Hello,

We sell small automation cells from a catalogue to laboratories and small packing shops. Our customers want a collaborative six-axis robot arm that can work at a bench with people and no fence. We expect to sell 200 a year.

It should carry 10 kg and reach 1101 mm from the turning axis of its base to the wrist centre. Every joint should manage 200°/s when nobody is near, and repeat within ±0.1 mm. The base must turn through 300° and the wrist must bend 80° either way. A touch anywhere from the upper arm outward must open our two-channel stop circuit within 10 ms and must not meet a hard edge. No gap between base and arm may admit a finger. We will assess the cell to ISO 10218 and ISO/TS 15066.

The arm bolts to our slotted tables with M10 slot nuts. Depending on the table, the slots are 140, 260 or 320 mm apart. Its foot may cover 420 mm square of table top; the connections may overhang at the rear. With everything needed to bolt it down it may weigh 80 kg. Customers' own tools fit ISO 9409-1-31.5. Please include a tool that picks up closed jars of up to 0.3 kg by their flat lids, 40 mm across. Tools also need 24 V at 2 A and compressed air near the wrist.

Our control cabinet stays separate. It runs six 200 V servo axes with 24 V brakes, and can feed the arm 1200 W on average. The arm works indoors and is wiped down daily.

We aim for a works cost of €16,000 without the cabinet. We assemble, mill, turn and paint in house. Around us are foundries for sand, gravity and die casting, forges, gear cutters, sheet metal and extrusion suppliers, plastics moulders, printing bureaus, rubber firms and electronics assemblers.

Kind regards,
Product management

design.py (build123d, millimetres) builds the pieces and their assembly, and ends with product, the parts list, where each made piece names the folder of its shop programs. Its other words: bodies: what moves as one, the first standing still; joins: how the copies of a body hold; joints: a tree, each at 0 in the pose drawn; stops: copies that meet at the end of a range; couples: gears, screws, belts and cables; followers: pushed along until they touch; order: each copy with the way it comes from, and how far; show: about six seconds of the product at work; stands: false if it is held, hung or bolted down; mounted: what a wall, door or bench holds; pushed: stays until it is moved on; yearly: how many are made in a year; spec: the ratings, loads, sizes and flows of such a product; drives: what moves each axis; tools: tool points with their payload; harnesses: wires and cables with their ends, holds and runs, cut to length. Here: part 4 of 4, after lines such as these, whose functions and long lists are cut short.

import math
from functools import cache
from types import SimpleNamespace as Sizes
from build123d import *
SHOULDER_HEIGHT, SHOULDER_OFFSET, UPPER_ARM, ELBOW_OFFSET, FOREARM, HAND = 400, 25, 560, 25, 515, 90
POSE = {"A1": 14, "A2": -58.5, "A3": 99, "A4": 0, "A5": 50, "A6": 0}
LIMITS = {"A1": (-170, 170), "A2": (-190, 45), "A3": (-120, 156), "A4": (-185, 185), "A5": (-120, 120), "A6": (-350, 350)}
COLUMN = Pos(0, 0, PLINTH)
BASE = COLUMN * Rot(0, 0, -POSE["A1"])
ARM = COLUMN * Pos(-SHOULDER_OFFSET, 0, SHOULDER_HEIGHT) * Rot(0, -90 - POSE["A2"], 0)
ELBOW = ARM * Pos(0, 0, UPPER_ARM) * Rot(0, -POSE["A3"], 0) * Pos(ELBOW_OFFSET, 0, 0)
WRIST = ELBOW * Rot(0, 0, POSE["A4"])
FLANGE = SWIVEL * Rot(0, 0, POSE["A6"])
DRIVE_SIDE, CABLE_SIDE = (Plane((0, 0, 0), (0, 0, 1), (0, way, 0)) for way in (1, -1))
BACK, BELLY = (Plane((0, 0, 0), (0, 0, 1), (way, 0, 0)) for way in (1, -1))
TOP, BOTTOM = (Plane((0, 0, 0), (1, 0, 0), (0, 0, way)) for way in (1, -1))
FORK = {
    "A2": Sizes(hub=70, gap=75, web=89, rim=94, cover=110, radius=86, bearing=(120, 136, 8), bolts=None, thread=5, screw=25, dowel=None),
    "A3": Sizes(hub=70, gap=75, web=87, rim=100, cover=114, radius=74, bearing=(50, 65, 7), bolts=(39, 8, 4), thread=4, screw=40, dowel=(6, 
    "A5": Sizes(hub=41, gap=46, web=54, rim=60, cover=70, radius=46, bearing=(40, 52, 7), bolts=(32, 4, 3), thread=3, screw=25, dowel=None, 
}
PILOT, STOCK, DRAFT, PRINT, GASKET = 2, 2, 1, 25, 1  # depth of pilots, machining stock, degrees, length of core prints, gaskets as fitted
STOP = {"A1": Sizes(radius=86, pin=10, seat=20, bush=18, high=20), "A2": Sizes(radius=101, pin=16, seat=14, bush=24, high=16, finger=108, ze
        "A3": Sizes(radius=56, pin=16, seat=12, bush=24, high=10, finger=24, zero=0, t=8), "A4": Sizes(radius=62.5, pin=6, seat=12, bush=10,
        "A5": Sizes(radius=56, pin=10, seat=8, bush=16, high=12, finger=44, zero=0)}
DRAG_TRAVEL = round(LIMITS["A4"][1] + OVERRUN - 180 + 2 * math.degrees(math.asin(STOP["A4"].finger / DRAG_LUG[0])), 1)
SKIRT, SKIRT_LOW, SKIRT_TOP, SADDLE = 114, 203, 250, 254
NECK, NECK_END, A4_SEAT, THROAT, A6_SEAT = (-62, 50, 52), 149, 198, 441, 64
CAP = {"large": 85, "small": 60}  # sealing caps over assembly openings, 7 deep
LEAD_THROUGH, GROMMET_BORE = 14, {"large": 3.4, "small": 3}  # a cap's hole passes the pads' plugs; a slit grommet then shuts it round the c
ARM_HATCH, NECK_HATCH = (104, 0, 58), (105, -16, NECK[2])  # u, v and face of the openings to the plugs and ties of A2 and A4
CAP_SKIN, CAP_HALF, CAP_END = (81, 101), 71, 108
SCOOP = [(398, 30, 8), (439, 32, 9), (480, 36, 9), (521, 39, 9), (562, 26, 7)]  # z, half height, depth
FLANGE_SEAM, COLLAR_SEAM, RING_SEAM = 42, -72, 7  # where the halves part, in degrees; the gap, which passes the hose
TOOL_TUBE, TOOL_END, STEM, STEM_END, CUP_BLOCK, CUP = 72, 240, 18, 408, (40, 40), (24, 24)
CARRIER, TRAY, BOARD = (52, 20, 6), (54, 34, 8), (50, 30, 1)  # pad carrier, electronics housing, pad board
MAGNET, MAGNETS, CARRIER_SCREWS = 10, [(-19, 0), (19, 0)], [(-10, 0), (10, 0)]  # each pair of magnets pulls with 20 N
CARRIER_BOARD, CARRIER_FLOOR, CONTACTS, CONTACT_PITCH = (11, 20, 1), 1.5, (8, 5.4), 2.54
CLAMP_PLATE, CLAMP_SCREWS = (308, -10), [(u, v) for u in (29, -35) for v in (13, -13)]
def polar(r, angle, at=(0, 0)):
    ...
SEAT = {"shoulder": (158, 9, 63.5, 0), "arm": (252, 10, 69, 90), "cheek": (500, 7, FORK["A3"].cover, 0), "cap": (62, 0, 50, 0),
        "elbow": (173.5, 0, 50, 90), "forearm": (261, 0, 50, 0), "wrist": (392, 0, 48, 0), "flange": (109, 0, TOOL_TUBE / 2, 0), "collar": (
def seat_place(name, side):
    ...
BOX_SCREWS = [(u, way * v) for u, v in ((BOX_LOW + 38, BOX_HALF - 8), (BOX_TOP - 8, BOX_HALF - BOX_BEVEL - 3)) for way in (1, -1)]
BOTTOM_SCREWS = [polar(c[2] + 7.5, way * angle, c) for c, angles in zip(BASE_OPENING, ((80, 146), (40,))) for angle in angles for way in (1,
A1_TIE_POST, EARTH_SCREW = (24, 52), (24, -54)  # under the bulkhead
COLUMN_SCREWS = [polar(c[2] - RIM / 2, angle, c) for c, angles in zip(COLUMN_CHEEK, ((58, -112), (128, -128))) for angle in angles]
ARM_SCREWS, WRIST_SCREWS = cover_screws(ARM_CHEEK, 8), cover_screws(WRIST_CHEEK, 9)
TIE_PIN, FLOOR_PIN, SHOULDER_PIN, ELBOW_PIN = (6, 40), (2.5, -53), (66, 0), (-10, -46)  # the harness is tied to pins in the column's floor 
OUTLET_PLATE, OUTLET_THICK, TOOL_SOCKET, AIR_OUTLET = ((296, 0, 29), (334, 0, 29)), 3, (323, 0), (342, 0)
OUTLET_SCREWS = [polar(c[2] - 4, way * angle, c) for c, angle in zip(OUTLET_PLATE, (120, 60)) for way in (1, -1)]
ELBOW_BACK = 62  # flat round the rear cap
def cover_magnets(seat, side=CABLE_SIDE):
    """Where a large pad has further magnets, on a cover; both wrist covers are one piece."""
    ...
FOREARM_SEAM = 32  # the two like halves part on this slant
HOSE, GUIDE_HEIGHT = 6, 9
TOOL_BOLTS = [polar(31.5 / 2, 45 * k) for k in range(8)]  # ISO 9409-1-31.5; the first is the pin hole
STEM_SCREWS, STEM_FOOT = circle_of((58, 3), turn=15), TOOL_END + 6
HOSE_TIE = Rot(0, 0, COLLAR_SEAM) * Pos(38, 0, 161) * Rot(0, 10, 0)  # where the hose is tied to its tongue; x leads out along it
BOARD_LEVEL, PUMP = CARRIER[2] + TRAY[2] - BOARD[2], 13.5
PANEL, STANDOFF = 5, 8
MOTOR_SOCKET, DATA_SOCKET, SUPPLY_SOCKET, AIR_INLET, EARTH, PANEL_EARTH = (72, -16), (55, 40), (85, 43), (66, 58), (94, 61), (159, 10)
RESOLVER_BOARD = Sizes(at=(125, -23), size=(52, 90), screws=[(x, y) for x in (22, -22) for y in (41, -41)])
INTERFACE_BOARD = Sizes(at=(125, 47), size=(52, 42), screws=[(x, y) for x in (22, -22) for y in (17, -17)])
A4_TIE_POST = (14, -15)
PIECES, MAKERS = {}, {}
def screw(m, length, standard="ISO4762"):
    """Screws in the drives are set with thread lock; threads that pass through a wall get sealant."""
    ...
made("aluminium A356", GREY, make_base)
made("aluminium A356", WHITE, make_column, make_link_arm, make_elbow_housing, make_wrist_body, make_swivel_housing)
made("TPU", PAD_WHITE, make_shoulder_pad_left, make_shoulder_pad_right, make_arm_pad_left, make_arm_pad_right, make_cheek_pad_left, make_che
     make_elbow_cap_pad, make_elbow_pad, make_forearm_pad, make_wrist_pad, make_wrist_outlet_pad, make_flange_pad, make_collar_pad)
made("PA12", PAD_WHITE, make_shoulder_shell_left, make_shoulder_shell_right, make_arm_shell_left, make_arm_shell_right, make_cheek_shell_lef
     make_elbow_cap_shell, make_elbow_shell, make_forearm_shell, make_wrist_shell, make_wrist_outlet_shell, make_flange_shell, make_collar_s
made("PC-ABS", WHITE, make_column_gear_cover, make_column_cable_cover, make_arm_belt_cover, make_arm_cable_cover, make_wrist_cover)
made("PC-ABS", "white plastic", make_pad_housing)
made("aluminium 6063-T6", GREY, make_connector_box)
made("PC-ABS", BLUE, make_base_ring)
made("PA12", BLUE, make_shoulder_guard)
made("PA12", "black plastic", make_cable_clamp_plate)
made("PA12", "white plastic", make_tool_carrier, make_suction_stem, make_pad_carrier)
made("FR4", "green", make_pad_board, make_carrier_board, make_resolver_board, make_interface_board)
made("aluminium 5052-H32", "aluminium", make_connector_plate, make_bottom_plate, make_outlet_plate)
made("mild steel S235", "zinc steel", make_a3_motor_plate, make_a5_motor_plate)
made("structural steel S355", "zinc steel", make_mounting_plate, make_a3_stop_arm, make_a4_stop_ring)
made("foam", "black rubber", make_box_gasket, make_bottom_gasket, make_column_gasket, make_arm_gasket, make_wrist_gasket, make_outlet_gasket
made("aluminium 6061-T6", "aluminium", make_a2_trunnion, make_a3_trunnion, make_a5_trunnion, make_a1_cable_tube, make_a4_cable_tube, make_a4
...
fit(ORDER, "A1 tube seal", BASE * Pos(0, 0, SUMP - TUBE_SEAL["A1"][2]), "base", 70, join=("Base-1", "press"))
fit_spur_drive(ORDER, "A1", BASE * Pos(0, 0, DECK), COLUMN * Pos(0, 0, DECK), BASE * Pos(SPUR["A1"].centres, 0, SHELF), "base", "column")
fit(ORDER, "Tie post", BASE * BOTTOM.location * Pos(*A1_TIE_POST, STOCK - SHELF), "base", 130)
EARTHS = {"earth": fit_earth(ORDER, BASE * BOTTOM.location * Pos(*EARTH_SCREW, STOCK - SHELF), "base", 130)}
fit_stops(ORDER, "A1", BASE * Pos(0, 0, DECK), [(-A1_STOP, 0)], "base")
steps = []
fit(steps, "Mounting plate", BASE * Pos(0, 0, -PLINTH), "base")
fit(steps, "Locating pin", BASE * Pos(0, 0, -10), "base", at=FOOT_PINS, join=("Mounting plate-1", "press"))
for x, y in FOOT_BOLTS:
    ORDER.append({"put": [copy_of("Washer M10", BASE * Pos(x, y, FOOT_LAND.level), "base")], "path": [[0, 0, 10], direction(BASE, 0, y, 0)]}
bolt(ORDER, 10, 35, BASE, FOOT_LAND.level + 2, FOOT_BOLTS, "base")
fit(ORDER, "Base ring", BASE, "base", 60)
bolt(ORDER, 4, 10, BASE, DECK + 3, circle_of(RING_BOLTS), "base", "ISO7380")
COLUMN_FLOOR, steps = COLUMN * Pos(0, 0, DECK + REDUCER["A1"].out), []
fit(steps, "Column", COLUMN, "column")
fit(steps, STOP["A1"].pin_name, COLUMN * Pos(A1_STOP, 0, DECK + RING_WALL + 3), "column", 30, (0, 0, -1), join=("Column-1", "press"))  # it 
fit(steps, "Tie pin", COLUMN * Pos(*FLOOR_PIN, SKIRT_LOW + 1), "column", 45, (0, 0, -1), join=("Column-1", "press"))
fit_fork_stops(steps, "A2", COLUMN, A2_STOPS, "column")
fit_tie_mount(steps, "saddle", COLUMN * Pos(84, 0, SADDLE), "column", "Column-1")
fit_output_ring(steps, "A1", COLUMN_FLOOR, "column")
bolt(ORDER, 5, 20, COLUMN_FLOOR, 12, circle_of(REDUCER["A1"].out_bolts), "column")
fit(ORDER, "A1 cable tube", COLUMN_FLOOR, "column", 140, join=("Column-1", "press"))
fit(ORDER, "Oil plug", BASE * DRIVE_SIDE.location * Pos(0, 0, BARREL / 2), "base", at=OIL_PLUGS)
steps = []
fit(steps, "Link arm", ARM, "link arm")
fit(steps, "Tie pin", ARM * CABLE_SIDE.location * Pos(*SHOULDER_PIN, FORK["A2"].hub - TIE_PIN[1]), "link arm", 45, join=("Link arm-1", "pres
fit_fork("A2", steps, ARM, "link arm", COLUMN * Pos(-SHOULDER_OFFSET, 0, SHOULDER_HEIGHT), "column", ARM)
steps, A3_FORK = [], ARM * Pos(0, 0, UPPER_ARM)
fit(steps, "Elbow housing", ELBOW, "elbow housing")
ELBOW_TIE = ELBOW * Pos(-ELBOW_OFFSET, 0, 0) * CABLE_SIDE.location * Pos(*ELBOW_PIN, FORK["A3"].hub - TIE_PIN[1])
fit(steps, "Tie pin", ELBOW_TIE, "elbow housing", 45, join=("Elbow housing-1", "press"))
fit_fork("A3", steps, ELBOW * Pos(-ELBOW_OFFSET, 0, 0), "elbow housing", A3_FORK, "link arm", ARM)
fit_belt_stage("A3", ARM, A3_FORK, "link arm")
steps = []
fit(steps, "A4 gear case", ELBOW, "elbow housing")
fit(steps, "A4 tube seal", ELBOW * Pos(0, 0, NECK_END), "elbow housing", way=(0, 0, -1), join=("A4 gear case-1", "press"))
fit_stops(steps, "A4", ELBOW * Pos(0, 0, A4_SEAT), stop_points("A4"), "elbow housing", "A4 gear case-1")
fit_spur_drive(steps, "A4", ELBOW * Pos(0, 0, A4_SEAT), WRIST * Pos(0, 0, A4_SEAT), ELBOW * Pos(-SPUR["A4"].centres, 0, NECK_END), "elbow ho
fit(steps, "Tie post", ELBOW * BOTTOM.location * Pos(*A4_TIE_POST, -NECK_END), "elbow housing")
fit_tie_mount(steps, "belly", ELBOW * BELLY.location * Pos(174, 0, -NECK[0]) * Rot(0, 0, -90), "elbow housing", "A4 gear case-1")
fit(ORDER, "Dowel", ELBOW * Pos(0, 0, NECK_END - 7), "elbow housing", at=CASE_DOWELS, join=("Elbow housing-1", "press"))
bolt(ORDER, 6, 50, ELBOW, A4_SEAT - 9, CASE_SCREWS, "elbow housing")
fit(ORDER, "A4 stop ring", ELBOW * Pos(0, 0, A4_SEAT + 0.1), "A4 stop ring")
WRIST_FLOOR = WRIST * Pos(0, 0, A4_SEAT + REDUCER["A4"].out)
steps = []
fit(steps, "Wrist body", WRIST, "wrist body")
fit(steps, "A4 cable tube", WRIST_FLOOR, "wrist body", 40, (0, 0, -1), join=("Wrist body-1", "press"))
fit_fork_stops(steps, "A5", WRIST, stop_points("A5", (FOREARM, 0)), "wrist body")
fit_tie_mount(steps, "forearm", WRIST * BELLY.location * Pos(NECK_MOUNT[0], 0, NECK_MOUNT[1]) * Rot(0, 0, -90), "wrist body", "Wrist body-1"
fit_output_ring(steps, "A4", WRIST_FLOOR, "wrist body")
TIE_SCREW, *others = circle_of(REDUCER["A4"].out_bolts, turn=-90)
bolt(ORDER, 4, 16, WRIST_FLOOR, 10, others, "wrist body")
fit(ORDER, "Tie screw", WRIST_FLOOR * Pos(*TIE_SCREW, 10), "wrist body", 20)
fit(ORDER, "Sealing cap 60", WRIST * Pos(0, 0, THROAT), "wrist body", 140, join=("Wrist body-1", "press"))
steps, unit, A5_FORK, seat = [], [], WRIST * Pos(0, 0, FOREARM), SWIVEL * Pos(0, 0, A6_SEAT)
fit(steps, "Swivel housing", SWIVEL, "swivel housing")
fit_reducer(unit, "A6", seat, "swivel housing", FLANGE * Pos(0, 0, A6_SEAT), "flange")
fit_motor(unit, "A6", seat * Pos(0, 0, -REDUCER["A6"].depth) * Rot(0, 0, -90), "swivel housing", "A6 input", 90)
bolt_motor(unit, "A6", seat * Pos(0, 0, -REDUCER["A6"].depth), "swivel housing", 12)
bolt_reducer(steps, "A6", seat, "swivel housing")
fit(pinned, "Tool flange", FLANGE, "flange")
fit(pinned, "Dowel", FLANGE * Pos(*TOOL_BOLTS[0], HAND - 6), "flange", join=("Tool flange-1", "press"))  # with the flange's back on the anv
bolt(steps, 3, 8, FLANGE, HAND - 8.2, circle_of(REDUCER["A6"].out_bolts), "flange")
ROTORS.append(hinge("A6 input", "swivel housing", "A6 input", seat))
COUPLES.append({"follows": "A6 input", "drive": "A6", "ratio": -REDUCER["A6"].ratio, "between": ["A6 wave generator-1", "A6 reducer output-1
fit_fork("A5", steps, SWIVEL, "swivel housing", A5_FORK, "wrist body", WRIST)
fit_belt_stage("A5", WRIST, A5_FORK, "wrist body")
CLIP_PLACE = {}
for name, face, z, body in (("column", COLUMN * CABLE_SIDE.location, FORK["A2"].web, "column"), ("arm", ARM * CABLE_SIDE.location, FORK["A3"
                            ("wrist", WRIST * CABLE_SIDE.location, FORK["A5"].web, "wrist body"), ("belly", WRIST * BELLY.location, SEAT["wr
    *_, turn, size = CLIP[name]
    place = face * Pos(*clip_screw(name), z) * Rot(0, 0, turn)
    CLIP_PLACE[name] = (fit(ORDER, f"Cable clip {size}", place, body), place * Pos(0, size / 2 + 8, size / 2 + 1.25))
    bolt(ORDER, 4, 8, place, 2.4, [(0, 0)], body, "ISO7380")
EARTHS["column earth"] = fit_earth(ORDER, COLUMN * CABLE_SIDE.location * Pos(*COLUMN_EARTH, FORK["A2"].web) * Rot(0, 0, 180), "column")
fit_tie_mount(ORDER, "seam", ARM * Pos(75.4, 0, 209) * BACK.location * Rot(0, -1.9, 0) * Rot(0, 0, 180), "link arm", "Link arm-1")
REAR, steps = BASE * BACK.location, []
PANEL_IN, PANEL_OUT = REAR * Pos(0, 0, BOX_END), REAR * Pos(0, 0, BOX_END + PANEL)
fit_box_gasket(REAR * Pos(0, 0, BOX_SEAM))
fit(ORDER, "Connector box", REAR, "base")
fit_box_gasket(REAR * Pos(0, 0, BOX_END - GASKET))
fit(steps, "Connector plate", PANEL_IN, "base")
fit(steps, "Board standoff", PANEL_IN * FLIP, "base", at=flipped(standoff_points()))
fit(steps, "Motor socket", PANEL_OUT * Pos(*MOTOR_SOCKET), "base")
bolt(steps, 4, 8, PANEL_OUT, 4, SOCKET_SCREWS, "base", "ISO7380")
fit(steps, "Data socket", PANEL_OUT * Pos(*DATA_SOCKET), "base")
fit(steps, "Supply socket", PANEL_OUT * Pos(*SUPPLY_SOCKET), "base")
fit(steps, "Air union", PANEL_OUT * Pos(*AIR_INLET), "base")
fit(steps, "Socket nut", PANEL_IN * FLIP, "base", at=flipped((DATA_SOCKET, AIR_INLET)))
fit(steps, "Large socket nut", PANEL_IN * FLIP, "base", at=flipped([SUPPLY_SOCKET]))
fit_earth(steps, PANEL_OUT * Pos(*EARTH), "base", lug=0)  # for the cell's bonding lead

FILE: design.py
EARTHS["plate earth"] = fit_earth(steps, PANEL_IN * Pos(*PANEL_EARTH) * FLIP * Rot(0, 0, -90), "base")
for name, b in (("Resolver board", RESOLVER_BOARD), ("Interface board", INTERFACE_BOARD)):
    place = PANEL_IN * Pos(*b.at, -STANDOFF) * FLIP
    fit(steps, name, place, "base")
    bolt(steps, 3, 5, place, 1.6, b.screws, "base")
group(ORDER, "connector plate", steps, REAR, 50)
bolt(ORDER, 5, 100, PANEL_OUT, 0, BOX_SCREWS, "base")

# outlet plate
OUTLET_IN, steps = WRIST * BELLY.location * Pos(0, 0, SEAT["wrist"][2]), []
OUTLET_OUT = OUTLET_IN * Pos(0, 0, OUTLET_THICK)
fit(steps, "Outlet plate", OUTLET_IN, "wrist body")
fit(steps, "Tool socket", OUTLET_OUT * Pos(*TOOL_SOCKET), "wrist body")
fit(steps, "Air union", OUTLET_OUT * Pos(*AIR_OUTLET), "wrist body")
fit(steps, "Socket nut", OUTLET_IN * FLIP, "wrist body", at=(TOOL_SOCKET, AIR_OUTLET))
fit(steps, "Outlet gasket", OUTLET_IN * Pos(0, 0, -GASKET), "wrist body", way=(0, 0, -1))
group(ORDER, "outlet plate", steps, OUTLET_IN, 30)
bolt(ORDER, 3, 8, OUTLET_OUT, 0, OUTLET_SCREWS, "wrist body", "ISO7380")

# covers, caps and guards
fit(ORDER, "Hatch plug", ARM * BELLY.location * Pos(*ARM_HATCH), "link arm", 15, join=("Link arm-1", "press"))
fit(ORDER, "Sealing cap 60", ELBOW * DRIVE_SIDE.location * Pos(*NECK_HATCH), "elbow housing", 15, join=("Elbow housing-1", "press"))
fit(ORDER, "Neck bumper", ELBOW * CABLE_SIDE.location * Pos(*BUMPER_PLACE, NECK[2]), "elbow housing", 10, join=("Elbow housing-1", "glue"))
fit(ORDER, "Bottom gasket", BASE * BOTTOM.location * Pos(0, 0, -5 - GASKET), "base")
fit(ORDER, "Bottom plate", BASE * BOTTOM.location * Pos(0, 0, -5), "base")
bolt(ORDER, 4, 8, BASE * BOTTOM.location, -3, BOTTOM_SCREWS, "base", "ISO7380")
CAP_PLACE = {"large": COLUMN * Pos(0, 0, SADDLE), "small": ELBOW * BOTTOM.location * Pos(-ELBOW_OFFSET, 0, ELBOW_BACK + STOCK)}
ORDER.append({"put": [copy_of("Lead-through cap 85", CAP_PLACE["large"], "column")], "path": [[0, 0, 15], [180, 0, 0]]})
JOINS.append(["Lead-through cap 85-1", "Column-1", "press"])
fit(ORDER, "Lead-through cap 60", CAP_PLACE["small"], "elbow housing", join=("Elbow housing-1", "press"))
GROMMETS = {size: fit(ORDER, f"Slit grommet {GROMMET_BORE[size]}", CAP_PLACE[size], body, 10, join=(f"Lead-through cap {CAP[size]}-1", "press"))
            for size, body in (("large", "column"), ("small", "elbow housing"))}
fit_covers("A2", COLUMN, "column", "Column", ("Column gear cover", "Column cable cover"), COLUMN_SCREWS, 10)
fit_covers("A3", ARM, "link arm", "Arm", ("Arm belt cover", "Arm cable cover"), ARM_SCREWS, 8)
fit_covers("A5", WRIST, "wrist body", "Wrist", ("Wrist cover",) * 2, WRIST_SCREWS, 10)
fit(ORDER, "Shoulder guard", COLUMN, "column", 20, (0.6, 0, 0.8), join=("Column-1", "glue"))
CLAMP = COLUMN * CABLE_SIDE.location * Pos(CLAMP_PLATE[0], -CLAMP_PLATE[1], FORK["A2"].cover)
fit(ORDER, "Cable clamp plate", CLAMP, "column")
fit(ORDER, "Tapping screw", CLAMP * Pos(0, 0, 3), "column", 15, at=CLAMP_SCREWS)

# tool
fit(ORDER, "Tool carrier", FLANGE, "flange")
fit_tie_mount(ORDER, "tool", FLANGE * Rot(0, 0, 78) * BACK.location * Pos(131, 0, TOOL_TUBE / 2 - 2) * Rot(0, 0, 180), "flange", "Tool carrier-1")
fit(ORDER, "Large washer M5", FLANGE * Pos(0, 0, HAND + 8), "flange", at=TOOL_BOLTS[1::2])
bolt(ORDER, 5, 16, FLANGE, HAND + 9.2, TOOL_BOLTS[1::2], "flange")
steps = []
fit(steps, "Suction stem", FLANGE, "flange")
for name, m, place in (("Hose fitting", 6, FLANGE * Pos(0, 0, TOOL_END) * FLIP), ("Suction cup", 5, FLANGE * Pos(0, 0, STEM_END + CUP_BLOCK[1]))):
    fit(steps, f"Insert M{m}", place, "flange", join=("Suction stem-1", "press"))  # knurled, and melted in
    fit(steps, name, place, "flange")
group(ORDER, "stem", steps, FLANGE, 30)
fit(ORDER, "Long tapping screw", FLANGE * Pos(0, 0, STEM_FOOT), "flange", 15, at=STEM_SCREWS)

# skin: piece, its place, body, seat, side of the seat, the way it comes from
HALVES = (Rot(0, 0, 0), Rot(0, 0, 180))
PADS = [*[(f"{seat.capitalize()} pad {hand}", ARM, "link arm", seat, side, tuple(side.z_dir)) for seat in ("shoulder", "arm", "cheek") for hand, side in (("left", CABLE_SIDE), ("right", DRIVE_SIDE))],
        ("Elbow cap pad", ELBOW, "elbow housing", "cap", BACK, (0.6, 0, -0.8)), ("Elbow pad", ELBOW, "elbow housing", "elbow", BACK, (1, 0, 0)),
        *[("Forearm pad", WRIST * half, "wrist body", "forearm", CABLE_SIDE, (*polar(1, FOREARM_SEAM - 90), 0)) for half in HALVES],
        *[(name, WRIST * half, "wrist body", "wrist", BACK, (0, -1, 0)) for name, half in zip(("Wrist pad", "Wrist outlet pad"), HALVES)],
        *[(f"{seat.capitalize()} pad", FLANGE * Rot(0, 0, turn) * half, "flange", seat, CABLE_SIDE, (0, -1, 0)) for seat, turn in (("flange", FLANGE_SEAM), ("collar", COLLAR_SEAM)) for half in HALVES]]
TURNED_SEATS = (1, 6, 11, 12)  # the chain comes to these from the other side
COVER_UNDER = {5: "Arm cable cover-1", 6: "Arm belt cover-1", 11: "Wrist cover-2", 12: "Wrist cover-1"}
SEAT_MAGNETS = {}


def fit_magnets(steps, places, body, holder, way):
    return [fit(steps, "Magnet", place, body, 10, (0, 0, way), join=(holder, "glue")) for place in places]


for k, (name, place, body, seat, side, way) in enumerate(PADS, 1):
    CARRIERS[k] = under = place * seat_place(seat, side) * Rot(0, 0, 180 * (k in TURNED_SEATS))
    carrier = fit(ORDER, "Pad carrier", under, body, 15)
    fit(ORDER, "Tapping screw" if seat in ("cheek", "flange", "collar") else screw(3, 8), under * Pos(0, 0, CARRIER[2] - 3.2), body, 15, at=CARRIER_SCREWS)
    SEAT_MAGNETS[k] = (fit_magnets(ORDER, [under * Pos(*p, CARRIER[2] - 3) for p in MAGNETS], body, carrier, 1)
                       + fit_magnets(ORDER, [place * p * Pos(0, 0, -3) for p in cover_magnets(seat, side)], body, COVER_UNDER.get(k), 1))
    junction = fit(ORDER, "Carrier board", under * Pos(0, 0, CARRIER_FLOOR), body, 10, join=(carrier, "glue"))
    fit(ORDER, "Carrier contacts", under, body, 10, join=(junction, "glue"))
for k, (name, place, body, seat, side, way) in enumerate(PADS, 1):
    under, sensing, unit, steps = CARRIERS[k], [], [], []
    sensor = fit(sensing, "Pad board", under * Pos(0, 0, BOARD_LEVEL), body)
    fit(sensing, "Pad contacts", under, body, 10, (0, 0, -1), join=(sensor, "glue"))  # pump and contacts are also soldered to their lands
    fit(sensing, "Intake valve", under * Pos(PUMP, 0, BOARD_LEVEL), body, 10, (0, 0, -1), join=(sensor, "press"))
    fit(sensing, "Piezo pump", under * Pos(PUMP, 0, BOARD_LEVEL + BOARD[2]), body, 10, join=(sensor, "glue"))
    housing = fit(unit, "Pad housing", under, body, join=(sensor, "glue"))
    magnets = fit_magnets(unit, [under * Pos(*p, CARRIER[2]) for p in MAGNETS], body, housing, -1)
    group(unit, f"pad board {k}", sensing, under, 12)
    floor = fit(steps, name.replace("pad", "shell"), place, body, join=(housing, "glue"))
    magnets += fit_magnets(steps, [place * p for p in cover_magnets(seat, side)], body, floor, -1)
    fit(steps, name, place, body, 130, way, join=(floor, "glue"))
    group(steps, f"pad electronics {k}", unit, under, 14, (0, 0, -1))
    onto_the_pegs = [direction(under, z=3), direction(place, *(v * (130 if seat == "wrist" else 100) for v in way))]
    ORDER.extend([{"group": f"pad {k}", "steps": steps}, {"put": [f"@pad {k}"], "path": onto_the_pegs}])
    JOINS.extend([a, b, "magnet"] for a, b in zip(magnets, SEAT_MAGNETS[k]))
GUIDES = [ELBOW * BACK.location * Pos(12, 0, CAP_SKIN[1] - ELBOW_OFFSET) * Rot(0, 0, -75), WRIST * Pos(62.2, 69.15, 290) * Rot(0, 0, 48) * BACK.location * Rot(0, -2.4, 0)]
for place, body, pad in zip(GUIDES, ("elbow housing", "wrist body"), ("Elbow cap pad-1", "Forearm pad-2")):
    fit(ORDER, "Hose guide", place, body, join=(pad, "glue"))
fit(ORDER, "Tie loop", ELBOW * Pos(62.3, 60, 178) * Rot(0, 0, 49) * BACK.location, "elbow housing", join=("Elbow pad-1", "glue"))

@cache
def copies(name):
    piece = Compound([*MAKERS[name]().solids()])
    return [place * piece for place in PLACES[name]]


# ================================================================ wiring
# The controller stands in a cabinet of its own. It holds the six inverters, the brake outputs and the contactors that its stop button and the skin open.
#   Motor socket:  3 phases and PE for each motor, 200 V: A1, A2 5.5 A; A3 3.4 A; A4 1.3 A; A5, A6 0.9 A; three times that at peak. Six brakes, 24 V 0.4 A each.
#   Data socket:   24 V 0.2 A and RS-485 for the resolver board, which makes 5 V and 3.3 V and reads the six resolvers at J1 to J6, each winding through a screened pair.
#                  The cabinet's battery keeps this supply up until the brakes have stopped the axes.
#   Supply socket: 24 V, fused with 3 A, and two safety channels for the interface board. J4 feeds the tool socket, through AWG22 and contacts of 4 A or more; behind a 0.75 A fuse,
#                  J2 feeds the six pads of the link arm and J3 the ten beyond the elbow. Each carrier board leads both channels from its J1 through the pad to its J2;
#                  they turn back at the chain's end and pass straight through on the way home.
# Every wire of the arm's harness is insulated for 600 V.
PHASE_WIRE = {"A1": ("AWG18", 5.5), "A2": ("AWG18", 5.5), "A3": ("AWG20", 3.4), "A4": ("AWG24", 1.3), "A5": ("AWG26", 0.9), "A6": ("AWG26", 0.9)}
PAD_COLOURS = ("red", "blue", "white", "brown", "green", "yellow")


def wire_end(copy, by, place, **more):
    return {"on": copy, "by": by, "at": point(place), "out": direction(place), "row": direction(place, 1, 0, 0), **more}


def hold(frame, at, along, **by):
    return {**by, "at": point(frame, *at), "along": direction(frame, *along)}


def tied(name, bundle, **more):
    mount, place = TIE_MOUNTS[name]
    return hold(place, (0, 0, 4.2 + bundle / 2), (1, 0, 0), tie=mount, **more)


def led(frame, *points):
    return [point(frame, *p) for p in points]


def chain_in(k):
    return {"board": f"Carrier board-{k}", "ref": "J1", "keyed": "white housing"}


def chain_out(k):
    return {"board": f"Carrier board-{k}", "ref": "J2", "keyed": "black housing"}


def straight_wires(nets, a, b, size="AWG28", supply="AWG28", amps=0.35):
    """Pin to pin; the supply and its return have their own size."""
    feeds = lambda net: net.startswith(("+", "GND"))
    colours = iter(PAD_COLOURS[2:] + ("grey", "violet"))
    return [[net, f"{a}.{pin}", f"{b}.{pin}", f"{supply if feeds(net) else size} PTFE flex 600 V {PAD_COLOURS[net == 'GND'] if feeds(net) else next(colours)}", amps if feeds(net) else 0.05]
            for pin, net in enumerate(nets.split(), 1)]


def socket_back(copy, place, pins):
    return wire_end(copy, "solder", place * Pos(0, 0, -9) * FLIP, pins={str(k + 1): point(place, *polar(3.5, 360 * k / pins), -9) for k in range(pins)})


def motor_cores(axis):
    """Net, size, colour and current of a motor's phases, earth and brake."""
    size, amps = PHASE_WIRE[axis]
    cores = [*((phase, size, "black", amps) for phase in "UVW"), ("PE", min(size, "AWG20"), "green-yellow", 0), ("brake+", "AWG28", "red", 0.4), ("brake-", "AWG28", "blue", 0.4)]
    return [(f"{axis} {net}", f"{gauge} PTFE flex 600 V {colour}", load) for net, gauge, colour, load in cores]


def clipped(name):
    clip, place = CLIP_PLACE[name]
    return hold(place, (0, 0, 0), (1, 0, 0), by=clip)


def wrist_plug(which, way, mate):
    """One half of the A6 motor's two plug pairs, which lie open under the wrist's cable cover."""
    kind, x = {"A6": ("Micro-Fit 2x3", 8), "A6 feedback": ("DF11 2x4", -8)}[which]
    return {"by": kind, "at": point(WRIST, x, -59, 413), "out": direction(WRIST, 0, 0, way), "row": direction(WRIST, 1, 0, 0), "body": "wrist body", "mates": f"{mate}.{which}"}


def a6_leads():
    """The motor's own leads: loose fine wires, the resolver's twisted in pairs. They twist along A5, and nothing grips them between the motor and the cheek's clip."""
    motor, outlet, _ = SOCKETS["A6"]
    nets = [f"{winding}_{end}" for winding in ("EXC", "SIN6", "COS6") for end in "PN"] + ["GND"]
    cores = {"A6": motor_cores("A6"), "A6 feedback": [(net, f"AWG28 PTFE flex 600 V {colour}", 0.03) for net, colour in zip(nets, PAD_COLOURS + ("grey",))]}
    pins = {str(k + 1): point(outlet, *(polar(0.7, 90 * k) if k < 4 else polar(1.7, 40 * k))) for k in range(13)}
    return {"name": "A6 leads", "after": "Connector box-1", "holds": {"wrist": clipped("wrist")},
            "ends": {"motor": wire_end(motor, "lead", outlet, pins=pins), **{plug: wrist_plug(plug, 1, "Arm") for plug in cores}},
            "runs": [["motor", 104, *led(WRIST, (0, -52, FOREARM), (4, -63, 503), (10, -61, 480)), "wrist"], *(["wrist", 33, plug] for plug in cores)],
            "wires": [[net, f"motor.{6 * k + pin}", f"{plug}.{pin}", wire, load] for k, plug in enumerate(cores) for pin, (net, wire, load) in enumerate(cores[plug], 1)]}


def arm_harness():
    insert = PANEL_OUT * Pos(*MOTOR_SOCKET, -14)
    # the wires are crimped to the motor socket's contacts
    ends = {"motors": wire_end("Motor socket-1", "lead", insert * FLIP, pins={str(k + 1): point(insert, 5 * (k % 6 - 2.5), 7 * (k // 6 - 3)) for k in range(39)}),
            **{name: {"on": copy, "by": "ring M4", "at": point(seat), "out": direction(seat, 1, 0, 0), "row": direction(seat)} for name, (copy, seat) in EARTHS.items()},
            "arm skin": {"board": "Interface board-1", "ref": "J2", "keyed": "red housing"}, "left": chain_in(1), "right": chain_in(2),
            "skin": {"board": "Interface board-1", "ref": "J3"}, "cap pad": chain_in(7),
            "signals": {"board": "Interface board-1", "ref": "J4"}, "outlet": socket_back("Tool socket-1", OUTLET_OUT * Pos(*TOOL_SOCKET), 4),
            "air in": wire_end("Air union-1", "fitting", PANEL_OUT * Pos(*AIR_INLET, -9) * FLIP),
            "air out": wire_end("Air union-2", "fitting", OUTLET_OUT * Pos(*AIR_OUTLET, -9) * FLIP)}
    wires = straight_wires("+24V_S GND A_ARM>A_IN B_ARM>B_IN A_SAFE>A_BACK B_SAFE>B_BACK", "skin", "cap pad") + straight_wires("+24V_F TOOL_IN GND TOOL_OUT", "signals", "outlet", "AWG26", "AWG22", 3)
    # each link beyond the column is earthed through its motor's bare flange, with under 0.1 ohm
    wires += [["PE", f"motors.{pin}", f"{name}.1", "AWG18 PTFE flex 600 V green-yellow"] for pin, name in enumerate(EARTHS, 37)]
    wires += [[net, a, b, f"AWG28 PTFE flex 600 V {colour}", 0.11] for net, a, b, colour in (  # up the link arm's right side and back, then up its left
        ("+24V_S", "arm skin.1", "right.1", "red"), ("GND", "arm skin.2", "right.2", "blue"), ("A_TEST>A_IN", "arm skin.3", "right.3", "white"), ("B_TEST>B_IN", "arm skin.4", "right.4", "brown"),
        ("A_BACK>A_IN", "right.5", "left.3", "white"), ("B_BACK>B_IN", "right.6", "left.4", "brown"),
        ("A_ARM>A_BACK", "arm skin.5", "left.5", "green"), ("B_ARM>B_BACK", "arm skin.6", "left.6", "yellow"), ("+24V_S", "arm skin.7", "left.1", "red"), ("GND", "arm skin.8", "left.2", "blue"))]
    cables = [{"kind": "PU hose", "d": 4, "from": "air in", "to": "air out"}]
    for k, axis in enumerate(PHASE_WIRE, 1):
        motor, power_socket, resolver_socket = SOCKETS[axis]
        for name, kind, socket in ((axis, "Mini-Fit 2x3" if k <= 3 else "Micro-Fit 2x3", power_socket), (f"{axis} feedback", "JST GH 7", resolver_socket)):
            ends[name] = wrist_plug(name, -1, "A6 leads") if axis == "A6" else wire_end(motor, kind, socket)
        ends[f"{axis} resolver"] = {"board": "Resolver board-1", "ref": f"J{k}", "keyed": "numbered sleeves"}
        wires += [[net, f"motors.{6 * k - 6 + pin}", f"{axis}.{pin}", wire, load] for pin, (net, wire, load) in enumerate(motor_cores(axis), 1)]
        for pin, winding in ((1, "EXC"), (3, f"SIN{k}"), (5, f"COS{k}")):  # the three screens are joined to one drain wire, which is grounded at the board only
            cores = [[f"{winding}_{end}", str(pin + n), str(pin + n), PAD_COLOURS[pin + n - 1], 0.03] for n, end in enumerate("PN")]
            cables.append({"kind": "2x0.08 screened twisted pair, robot cable, 600 V", "d": 2, "from": f"{axis} resolver", "to": f"{axis} feedback",
                           "cores": cores + [["GND", "7", "7", "screen", 0]] * (pin == 1)})
    holds = {name: clipped(name) for name in ("column", "arm")}
    holds |= {f"{size} cap": hold(CAP_PLACE[size], (0, 0, -1), (0, 0, 1), by=grommet, after=grommet) for size, grommet in GROMMETS.items()}
    holds |= {"resolvers": hold(BASE, (166, 10, 104), (-1, -0.3, 0)), "box": hold(BASE, (130, -38, 96), (-1, -0.4, 0)),
              "base": hold(BASE, (A1_TIE_POST[0], -A1_TIE_POST[1] - 11, 34), (-1, 0, 0), tie="Tie post-1"),
              "floor": hold(COLUMN, (FLOOR_PIN[0] - 10, FLOOR_PIN[1], 232), (0, -1, 0), tie="Tie pin-1"), **{name: tied(name, 3.4, after=GROMMETS["large"]) for name in ("saddle", "seam")},
              "shoulder": hold(ARM, (0, -35, SHOULDER_PIN[0] - 11), (0, 1, 0), tie="Tie pin-2"), "A2 branch": hold(ARM, (0, 0, 125), (0, 0, 1)), "A3 branch": hold(ARM, (8, -45, 305), (0, -0.2, 1)),
              "neck": hold(ELBOW_TIE, (0, 8, 7), (1, 0, 0), tie="Tie pin-3"), "A4 leads": hold(ELBOW, (A4_TIE_POST[0] - 3, -A4_TIE_POST[1] + 6, 56), (0, 0, 1), tie="Tie post-2"),
              "forearm": hold(WRIST, (TIE_SCREW[0], TIE_SCREW[1] + 8.4, 341), (0, 0, 1), tie="Tie screw-1")}
    runs = [*([f"{axis} resolver", length, "resolvers"] for axis, length in zip(PHASE_WIRE, (68, 60, 56, 52, 52, 56))),
            *([name, length, "box"] for name, length in (("resolvers", 68), ("motors", 115), ("arm skin", 90), ("skin", 100), ("signals", 95), ("air in", 105), ("A1", 55), ("A1 feedback", 70), ("plate earth", 150))),
            ["box", 205, *led(BASE, (112, -20, 100), (116, 35, 100), (85, 58, 104)), "earth"], ["box", 138, *led(BASE, (80, -56, 72)), "base"],
            ["base", 345, *led(BASE, (-30, -48, 36), (-14, -8, 65)), *led(COLUMN, (0, 0, 110), (0, 0, 205), (-4, -26, 232)), "floor"],
            ["floor", 105, *led(COLUMN, (-9, -73, 242), (-10, -84, 264), (-12, -96, 285)), "column"], ["column", 75, *led(COLUMN, (-8, -98, 286), (10, -96, 282), (26, -93, 290)), "column earth"],
            # the link arm's pad cable leaves by the column's saddle instead of past the ring's lug, so that A1 keeps its range
            *({"via": via, "cover": "sleeve"} for via in (
                ["floor", 76, *led(COLUMN, (2, -30, 231), (4, -6, 236)), "large cap", 100, *led(COLUMN, (8, 0, SADDLE + 16), (35, 0, SADDLE + 16)), "saddle"],
                ["saddle", 640, *led(COLUMN, (135, 25, 264), (160, 100, 290), (125, 95, 390), (50, 45, 540)), *led(ARM, (128, 0, 218), (95, 0, 236)), "seam"],
                *(["seam", 128, *led(ARM, (72, way * 30, 185), (50, way * 60, 162)), name] for name, way in (("left", -1), ("right", 1))))),
            {"via": ["column", 198, *led(COLUMN, (0, -97, 350), (5, -97, 400), (-20, -95, 436)), *led(ARM, (2, -76, 48)), "shoulder"], "cover": "sleeve"},
            ["shoulder", 97, *led(ARM, (10, -12, 78)), "A2 branch"], ["A2", 85, "A2 branch"], ["A2 feedback", 92, "A2 branch"], ["A2 branch", 192, "A3 branch"],
            *(["A3 branch", 110, *led(ARM, (24, -66, 355)), name] for name in ("A3", "A3 feedback")),
            ["A3 branch", 165, *led(ARM, (4, -64, 352), (4, -93, 405)), "arm"],
            ["arm", 305, *led(ARM, (4, -104, 495), (0, -104, 540), (0, -80, UPPER_ARM), (0, -48, UPPER_ARM)), *led(ELBOW, (-28, -20, -4), (-24, -5, -28), (-4, -18, -48), (11, -34, -35)), "neck"],
            ["neck", 100, *led(ELBOW, (2, -8, 22)), "A4 leads"], *(["A4 leads", 95, *led(ELBOW, (2, 32, 82), (-20, 42, 98)), name] for name in ("A4", "A4 feedback")),
            {"via": ["neck", 95, *led(ELBOW, (6, -34, -34), (-20, -12, -38)), "small cap", 205, *led(ELBOW, (-12, 0, -76), (30, -5, -55), (53, -18, 0), (54, -28, 45)), "cap pad"], "cover": "sleeve"},
            ["neck", 376, *led(ELBOW, (24, -30, 40), (14, -6, 95), (0, 0, 150), (0, 0, 228)), "forearm"],
            ["forearm", 130, *led(WRIST, (22, 0, 364), (20, 22, 343), (-12, 12, 323)), "outlet"], ["forearm", 125, *led(WRIST, (18, -4, 368), (24, 22, 362), (0, 22, 343), (-20, 3, 342)), "air out"],
            ["forearm", 48, "A5"], ["forearm", 55, "A5 feedback"], *(["forearm", 92, *led(WRIST, (4 + x / 2, -26, 368), (x, -50, 387)), name] for name, x in (("A6", 8), ("A6 feedback", -6)))]
    return {"name": "Arm", "after": "Connector box-1", "ends": ends, "holds": holds, "runs": runs, "wires": wires, "cables": cables}


def panel_harness(name, at, board_copy, ref, nets, length, supply, amps):
    socket = socket_back(f"{name} socket-1", PANEL_OUT * Pos(*at), len(nets.split()))
    return {"name": name, "after": "Interface board-1", "ends": {"socket": socket, "board": {"board": board_copy, "ref": ref}},
            "runs": [["socket", length, "board"]], "wires": straight_wires(nets, "socket", "board", "AWG24", supply, amps)}


def pad_link(a, b, *via):
    """From one carrier to the next."""
    return {"name": f"Pad {a} to {b}", "after": "Carrier contacts-16", "ends": {"a": chain_out(a), "b": chain_in(b)}, "runs": [{"via": ["a", *via, "b"], "cover": "sleeve"}],
            "holds": {name: PAD_HOLDS[name] for name in via if isinstance(name, str)}, "wires": straight_wires("+24V_S GND A_OUT>A_IN B_OUT>B_IN A_BACK B_BACK", "a", "b")}


def chain_end(k):
    """A plug in the last carrier of a chain turns each channel into its return wire."""
    splices = {name: {"by": "splice", "at": point(CARRIERS[k], 24, 1.7 * way - 16.5, 2), "along": direction(CARRIERS[k], -1, 0, 0), "body": PADS[k - 1][2]} for name, way in (("A", 1), ("B", -1))}
    return {"name": f"End of chain at pad {k}", "after": "Carrier contacts-16", "ends": {"plug": chain_out(k), **splices}, "runs": [["plug", 27, name] for name in splices],
            "wires": [[f"{net}>{net[0]}_END", f"plug.{pin}", f"{net[0]}.1", f"AWG28 PTFE flex {PAD_COLOURS[pin - 1]}", 0.05] for pin, net in enumerate(("A_OUT", "B_OUT", "A_BACK", "B_BACK"), 3)]}


# The wrist pad's slit and the collar's seam only guide cable and hose; a clip and a tie behind them take the pull.
PAD_HOLDS = {"side": hold(ELBOW, (0, NECK[2] + 1.6, 182), (-1, 0, 0), by="tape", on="A4 gear case-1"),
             **{name: hold(ARM, (10, way * (FORK["A3"].cover + 1.6), 384), (-0.1, 0, 1), by="tape", on=COVER_UNDER[k]) for name, way, k in (("left cheek", -1, 5), ("right cheek", 1, 6))},
             "neck": tied("belly", 3), "forearm": tied("forearm", 3),
             "belly": clipped("belly"), "wrist": hold(WRIST, (-18, 86, SCOOP[0][0]), (0, 1, 0), by="Wrist outlet pad-1", after="@pad 12"), "tool": tied("tool", 3, after="@pad 12")}
HARNESSES = [
    arm_harness(), a6_leads(),
    panel_harness("Data", DATA_SOCKET, "Resolver board-1", "J7", "+24V GND BUS_A BUS_B", 150, "AWG24", 0.2),
    panel_harness("Supply", SUPPLY_SOCKET, "Interface board-1", "J1", "+24V GND A_TEST B_TEST A_SAFE B_SAFE TOOL_OUT TOOL_IN", 70, "AWG20", 3),
    *[link for k, way, cheek in ((1, -1, "left cheek"), (2, 1, "right cheek")) for link in (
        pad_link(k, k + 2, 105, *led(ARM, (-16, 64 * way, 175), (-5, 65 * way, 205), (10, 67 * way, 226))),
        pad_link(k + 2, k + 4, 148, *led(ARM, (10, 75 * way, 290), (13, 84 * way, 318), (14, 102 * way, 322), (14, 117 * way, 340)), cheek, 138, *led(ARM, (-20, 117 * way, 475))))],
    pad_link(7, 8, 120, *led(ELBOW, (55, 26, 78), (55, 5, 135))),

    pad_link(8, 9, 108, *led(ELBOW, (53, 20, 195), (45, 47, 190)), "side", 112, *led(ELBOW, (-57, 48, 177)), "neck",
             320, *led(ELBOW, (-90, -25, 172), (-148, -15, 180), (-172, 0, 222), (-135, 12, 240), (-90, 18, 214), (-63, 18, 213)), "forearm", 102, *led(WRIST, (-46, -32, 226), (-32, -47, 254))),
    pad_link(9, 10, 165, *led(WRIST, (41, -41, 261), (53, 0, 261), (41, 41, 261))),
    pad_link(10, 11, 205, *led(WRIST, (-26, 52, 280), (10, 58, 320), (45, 42, 372))),
    pad_link(11, 12, 220, *led(WRIST, (48, -36, 378), (0, -62, 345), (-48, -36, 378))),
    pad_link(12, 14, 23, "belly", 70, *led(WRIST, (-49, 50, 394), (-43, 66, 397), (-31, 71.6, 398)), "wrist",
             640, *led(WRIST, (-24, 108, 398), (-80, 125, 400), (-170, 125, 440), (-230, 118, 520)), *led(FLANGE, (-100, 122, 250), (-25, 118, 165), (4, 68, 146), (8, 42, 146)),
             "tool", 42, *led(FLANGE, (*polar(38, 90), 113))),
    pad_link(14, 13, 110, *led(FLANGE, *[(*polar(39, FLANGE_SEAM + turn), SEAT["flange"][0]) for turn in (135, 180, 225)])),
    pad_link(13, 16, 112, *led(FLANGE, (*polar(39, -12), 125), (*polar(39, -20), 182))),
    pad_link(16, 15, 110, *led(FLANGE, *[(*polar(39, COLLAR_SEAM + turn), SEAT["collar"][0]) for turn in (135, 180, 225)])),
    chain_end(5), chain_end(6), chain_end(15),
    {"name": "Vacuum", "after": "Tool carrier-1",  # its open end goes to the cell's ejector and valve
     "ends": {"pump": {"by": "open", "at": point(COLUMN, 70, -245, 0), "out": [-1, 0.2, 0.5]}, "cup": wire_end("Hose fitting-1", "fitting", FLANGE * Pos(0, 0, TOOL_END - 18) * FLIP)},
     "holds": {"clamp": hold(CLAMP, (22, 0, 8), (1, 0, 0), by="Cable clamp plate-1"),
               **{name: hold(GUIDES[k], (0, 0, GUIDE_HEIGHT), (1, 0, 0), by=f"Hose guide-{k + 1}") for k, name in enumerate(("elbow", "forearm"))},
               "tool": hold(FLANGE * HOSE_TIE, (0, 0, 0), (-1, 0, 0), tie="Tool carrier-1", after="@stem")},
     "runs": [["pump", 660, *led(COLUMN, (-20, -240, 50), (-140, -255, 125), (-135, -200, 220), (-35, -140, 272)), "clamp"],
              ["clamp", 960, *led(COLUMN, (-56, -135, 447), (-123, -160, 490), (-206, -190, 535), (-305, -205, 620), (-360, -190, 739), (-368, -160, 877), (-368, -142, 950), (-368, -95, 988)),
               "elbow", 470, *led(COLUMN, (-425, 110, 925), (-480, 175, 855), (-540, 120, 805)),
               "forearm", 840, *led(COLUMN, (-720, 130, 640), (-820, 150, 578), (-862, 60, 542), (-840, -70, 520), (-780, -150, 490)),
               point(FLANGE * Rot(0, 0, COLLAR_SEAM), 105, 0, 138), "tool", 90, "cup"]],
     "cables": [{"kind": "black PU hose", "d": HOSE, "from": "pump", "to": "cup"}]}]

if __name__ == "__main__":
    assembly = Compound(children=[
        *copies("Base"),  # Base
        *copies("A1 tube seal"),  # A1 tube seal
        *copies("A1 reducer housing"),  # A1 reducer housing
        *copies("A1 reducer output"),  # A1 reducer output
        *copies("A1 wave generator"),  # A1 wave generator
        *copies("A1 gear"),  # A1 gear
        *copies("Cap screw M4x16"),  # Cap screw M4x16
        *copies("O-ring 115"),  # O-ring 115
        *copies("Cap screw M5x20"),  # Cap screw M5x20
        *copies("Servo motor 1 kW"),  # Servo motor 1 kW
        *copies("Servo rotor 1 kW"),  # Servo rotor 1 kW
        *copies("O-ring 70"),  # O-ring 70
        *copies("A1 pinion"),  # A1 pinion
        *copies("A1 end washer"),  # A1 end washer
        *copies("Countersunk screw M5x16"),  # Countersunk screw M5x16
        *copies("Cap screw M5x16"),  # Cap screw M5x16
        *copies("Tie post"),  # Tie post
        *copies("Earth lock washer"),  # Earth lock washer
        *copies("Earth screw"),  # Earth screw
        *copies("Long stop pin 10"),  # Long stop pin 10
        *copies("Long stop buffer 18"),  # Long stop buffer 18
        *copies("Mounting plate"),  # Mounting plate
        *copies("Locating pin"),  # Locating pin
        *copies("Washer M10"),  # Washer M10
        *copies("Cap screw M10x35"),  # Cap screw M10x35
        *copies("Base ring"),  # Base ring
        *copies("Button screw M4x10"),  # Button screw M4x10
        *copies("Column"),  # Column
        *copies("Tie pin"),  # Tie pin
        *copies("Stop pin 16"),  # Stop pin 16
        *copies("Stop buffer 24"),  # Stop buffer 24
        *copies("Tie mount"),  # Tie mount
        *copies("O-ring 51"),  # O-ring 51
        *copies("A1 cable tube"),  # A1 cable tube
        *copies("Oil plug"),  # Oil plug
        *copies("Link arm"),  # Link arm
        *copies("A2 reducer housing"),  # A2 reducer housing
        *copies("A2 reducer output"),  # A2 reducer output
        *copies("A2 wave generator"),  # A2 wave generator
        *copies("Cap screw M6x20"),  # Cap screw M6x20
        *copies("Cap screw M8x25"),  # Cap screw M8x25
        *copies("A2 bearing outer ring"),  # A2 bearing outer ring
        *copies("A2 bearing inner ring"),  # A2 bearing inner ring
        *copies("A2 trunnion"),  # A2 trunnion
        *copies("Cap screw M5x25"),  # Cap screw M5x25
        *copies("Gauge plug"),  # Gauge plug
        *copies("Elbow housing"),  # Elbow housing
        *copies("A3 reducer housing"),  # A3 reducer housing
        *copies("A3 reducer output"),  # A3 reducer output
        *copies("A3 wave generator"),  # A3 wave generator
        *copies("A3 bearing outer ring"),  # A3 bearing outer ring
        *copies("A3 bearing inner ring"),  # A3 bearing inner ring
        *copies("A3 trunnion"),  # A3 trunnion
        *copies("A3 stop arm"),  # A3 stop arm
        *copies("Stop dowel"),  # Stop dowel
        *copies("Short stop pin 16"),  # Short stop pin 16
        *copies("Short stop buffer 24"),  # Short stop buffer 24
        *copies("Countersunk screw M4x40"),  # Countersunk screw M4x40
        *copies("Cable bush 28"),  # Cable bush 28
        *copies("A3 motor plate"),  # A3 motor plate
        *copies("Servo motor 600 W"),  # Servo motor 600 W
        *copies("Servo rotor 600 W"),  # Servo rotor 600 W
        *copies("Cap screw M4x12"),  # Cap screw M4x12
        *copies("A3 motor pulley"),  # A3 motor pulley
        *copies("Set screw M4x6"),  # Set screw M4x6
        *copies("Tensioning screw M4x20"),  # Tensioning screw M4x20
        *copies("Lock nut"),  # Lock nut
        *copies("Long tensioning post"),  # Long tensioning post
        *copies("A3 pulley"),  # A3 pulley
        *copies("Cap screw M4x30"),  # Cap screw M4x30
        *copies("A3 belt"),  # A3 belt
        *copies("A4 gear case"),  # A4 gear case
        *copies("A4 tube seal"),  # A4 tube seal
        *copies("Stop pin 6"),  # Stop pin 6
        *copies("Stop buffer 10"),  # Stop buffer 10
        *copies("A4 reducer housing"),  # A4 reducer housing
        *copies("A4 reducer output"),  # A4 reducer output
        *copies("A4 wave generator"),  # A4 wave generator
        *copies("A4 gear"),  # A4 gear
        *copies("Cap screw M3x12"),  # Cap screw M3x12
        *copies("O-ring 74"),  # O-ring 74
        *copies("Cap screw M3x16"),  # Cap screw M3x16
        *copies("Servo motor 150 W"),  # Servo motor 150 W
        *copies("Servo rotor 150 W"),  # Servo rotor 150 W
        *copies("O-ring 30"),  # O-ring 30
        *copies("A4 pinion"),  # A4 pinion
        *copies("A4 end washer"),  # A4 end washer
        *copies("Countersunk screw M3x10"),  # Countersunk screw M3x10
        *copies("Dowel"),  # Dowel
        *copies("Cap screw M6x50"),  # Cap screw M6x50
        *copies("A4 stop ring"),  # A4 stop ring
        *copies("Wrist body"),  # Wrist body
        *copies("A4 cable tube"),  # A4 cable tube
        *copies("Stop pin 10"),  # Stop pin 10
        *copies("Stop buffer 16"),  # Stop buffer 16
        *copies("O-ring 33"),  # O-ring 33
        *copies("Tie screw"),  # Tie screw
        *copies("Sealing cap 60"),  # Sealing cap 60
        *copies("Swivel housing"),  # Swivel housing
        *copies("A6 reducer housing"),  # A6 reducer housing
        *copies("A6 reducer output"),  # A6 reducer output
        *copies("A6 wave generator"),  # A6 wave generator
        *copies("Servo motor 100 W with leads"),  # Servo motor 100 W with leads
        *copies("Servo rotor 100 W with leads"),  # Servo rotor 100 W with leads
        *copies("Tool flange"),  # Tool flange
        *copies("Cap screw M3x8"),  # Cap screw M3x8
        *copies("A5 reducer housing"),  # A5 reducer housing
        *copies("A5 reducer output"),  # A5 reducer output
        *copies("A5 wave generator"),  # A5 wave generator
        *copies("A5 bearing outer ring"),  # A5 bearing outer ring
        *copies("A5 bearing inner ring"),  # A5 bearing inner ring
        *copies("A5 trunnion"),  # A5 trunnion
        *copies("Button screw M3x25"),  # Button screw M3x25
        *copies("Cable bush 25"),  # Cable bush 25
        *copies("A5 motor plate"),  # A5 motor plate
        *copies("Servo motor 100 W"),  # Servo motor 100 W
        *copies("Servo rotor 100 W"),  # Servo rotor 100 W
        *copies("A5 motor pulley"),  # A5 motor pulley
        *copies("Set screw M3x6"),  # Set screw M3x6
        *copies("Tensioning post"),  # Tensioning post
        *copies("A5 pulley"),  # A5 pulley
        *copies("A5 belt"),  # A5 belt
        *copies("Cable clip 14"),  # Cable clip 14
        *copies("Button screw M4x8"),  # Button screw M4x8
        *copies("Cable clip 11"),  # Cable clip 11
        *copies("Cable clip 4"),  # Cable clip 4
        *copies("Cable clip 3"),  # Cable clip 3
        *copies("Box gasket"),  # Box gasket
        *copies("Washer M5"),  # Washer M5
        *copies("Connector box"),  # Connector box
        *copies("Connector plate"),  # Connector plate
        *copies("Board standoff"),  # Board standoff
        *copies("Motor socket"),  # Motor socket
        *copies("Data socket"),  # Data socket
        *copies("Supply socket"),  # Supply socket
        *copies("Air union"),  # Air union
        *copies("Socket nut"),  # Socket nut
        *copies("Large socket nut"),  # Large socket nut
        *copies("Resolver board"),  # Resolver board
        *copies("Cap screw M3x5"),  # Cap screw M3x5
        *copies("Interface board"),  # Interface board
        *copies("Cap screw M5x100"),  # Cap screw M5x100
        *copies("Outlet plate"),  # Outlet plate
        *copies("Tool socket"),  # Tool socket
        *copies("Outlet gasket"),  # Outlet gasket
        *copies("Button screw M3x8"),  # Button screw M3x8
        *copies("Hatch plug"),  # Hatch plug
        *copies("Neck bumper"),  # Neck bumper
        *copies("Bottom gasket"),  # Bottom gasket
        *copies("Bottom plate"),  # Bottom plate
        *copies("Lead-through cap 85"),  # Lead-through cap 85
        *copies("Lead-through cap 60"),  # Lead-through cap 60
        *copies("Slit grommet 3.4"),  # Slit grommet 3.4
        *copies("Slit grommet 3"),  # Slit grommet 3
        *copies("Column gasket"),  # Column gasket
        *copies("Column gear cover"),  # Column gear cover
        *copies("Column cable cover"),  # Column cable cover
        *copies("Arm gasket"),  # Arm gasket
        *copies("Arm belt cover"),  # Arm belt cover
        *copies("Arm cable cover"),  # Arm cable cover
        *copies("Wrist gasket"),  # Wrist gasket
        *copies("Wrist cover"),  # Wrist cover
        *copies("Shoulder guard"),  # Shoulder guard
        *copies("Cable clamp plate"),  # Cable clamp plate
        *copies("Tapping screw"),  # Tapping screw
        *copies("Tool carrier"),  # Tool carrier
        *copies("Large washer M5"),  # Large washer M5
        *copies("Suction stem"),  # Suction stem
        *copies("Insert M6"),  # Insert M6
        *copies("Hose fitting"),  # Hose fitting
        *copies("Insert M5"),  # Insert M5
        *copies("Suction cup"),  # Suction cup
        *copies("Long tapping screw"),  # Long tapping screw
        *copies("Pad carrier"),  # Pad carrier
        *copies("Magnet"),  # Magnet
        *copies("Carrier board"),  # Carrier board
        *copies("Carrier contacts"),  # Carrier contacts
        *copies("Pad board"),  # Pad board
        *copies("Pad contacts"),  # Pad contacts
        *copies("Intake valve"),  # Intake valve
        *copies("Piezo pump"),  # Piezo pump
        *copies("Pad housing"),  # Pad housing
        *copies("Shoulder shell left"),  # Shoulder shell left
        *copies("Shoulder pad left"),  # Shoulder pad left
        *copies("Shoulder shell right"),  # Shoulder shell right
        *copies("Shoulder pad right"),  # Shoulder pad right
        *copies("Arm shell left"),  # Arm shell left
        *copies("Arm pad left"),  # Arm pad left
        *copies("Arm shell right"),  # Arm shell right
        *copies("Arm pad right"),  # Arm pad right
        *copies("Cheek shell left"),  # Cheek shell left
        *copies("Cheek pad left"),  # Cheek pad left
        *copies("Cheek shell right"),  # Cheek shell right
        *copies("Cheek pad right"),  # Cheek pad right
        *copies("Elbow cap shell"),  # Elbow cap shell
        *copies("Elbow cap pad"),  # Elbow cap pad
        *copies("Elbow shell"),  # Elbow shell
        *copies("Elbow pad"),  # Elbow pad
        *copies("Forearm shell"),  # Forearm shell
        *copies("Forearm pad"),  # Forearm pad
        *copies("Wrist shell"),  # Wrist shell
        *copies("Wrist pad"),  # Wrist pad
        *copies("Wrist outlet shell"),  # Wrist outlet shell
        *copies("Wrist outlet pad"),  # Wrist outlet pad
        *copies("Flange shell"),  # Flange shell
        *copies("Flange pad"),  # Flange pad
        *copies("Collar shell"),  # Collar shell
        *copies("Collar pad"),  # Collar pad
        *copies("Hose guide"),  # Hose guide
        *copies("Tie loop"),  # Tie loop
    ])

AXES = [("A1", "base", "column", COLUMN_FLOOR), ("A2", "column", "link arm", ARM * CABLE_SIDE.location), ("A3", "link arm", "elbow housing", A3_FORK * CABLE_SIDE.location),
        ("A4", "elbow housing", "wrist body", WRIST_FLOOR), ("A5", "wrist body", "swivel housing", A5_FORK * CABLE_SIDE.location), ("A6", "swivel housing", "flange", FLANGE * Pos(0, 0, A6_SEAT))]
RATINGS = {"A1": (118, 304, 300), "A2": (340, 617, 225), "A3": (116, 280, 330), "A4": (25, 56, 360), "A5": (23, 54, 360), "A6": (7.8, 23, 433)}  # N m, peak N m, degrees a second

product = {
    "name": "Collaborative six-axis robot arm with air-pad safety skin",
    "yearly": 200,
    "pieces": PIECES,
    "bodies": BODIES,
    "joins": JOINS,
    "joints": [hinge(axis, on_body, moves, place, range=[limit - POSE[axis] for limit in LIMITS[axis]]) for axis, on_body, moves, place in AXES] + ROTORS
              + [hinge("A4 stop ring", "elbow housing", "A4 stop ring", ELBOW * Pos(0, 0, A4_SEAT), range=[-DRAG_TRAVEL, DRAG_TRAVEL])],
    "stops": [{"joint": "A4 stop ring", "at": way * DRAG_TRAVEL, "between": ["A4 stop ring-1", f"{STOP['A4'].bush_name}-{k}"]} for k, way in ((1, -1), (2, 1))],
    "followers": [{"joint": "A4 stop ring", "between": ["A4 stop ring-1", "Wrist body-1"], "pushed": True}],
    "couples": COUPLES,
    "drives": [{"joint": axis, "by": [SOCKETS[axis][0], SOCKETS[axis][0].replace("motor", "rotor")], "rated": rated, "peak": peak, "speed": speed, "brake": True}
               for axis, (rated, peak, speed) in RATINGS.items()],
    "tools": [{"on": "Tool flange-1", "at": point(FLANGE, z=HAND), "payload_kg": 10}],  # the flange's rating; the one suction cup lifts jars to 0.3 kg
    "harnesses": HARNESSES,
    "order": ORDER,
    "show": [{"move": {"A2": 4, "A3": 1.5, "A5": -5.5}, "seconds": 0.8},
             {"move": {"A2": -22, "A3": -4, "A5": 26}, "seconds": 1},
             {"move": {"A1": 60, "A2": -35, "A3": -15, "A4": 90, "A5": -10, "A6": 180}, "seconds": 1.4},
             {"move": {"A1": -115, "A2": -22, "A3": -4, "A4": 0, "A5": 26, "A6": -180}, "seconds": 1.8},
             {"move": {"A2": 10, "A3": -14, "A5": 4}, "seconds": 0.9},
             {"move": {"A1": 0, "A2": 0, "A3": 0, "A5": 0, "A6": 0}, "seconds": 1.4}],
    "stands": False,
    "mounted": ["Mounting plate-1"],
    "spec": {"grams": 66000, "watts": 1200, "mates": [["Tool flange-1", "PCD 31.5"]]},
}
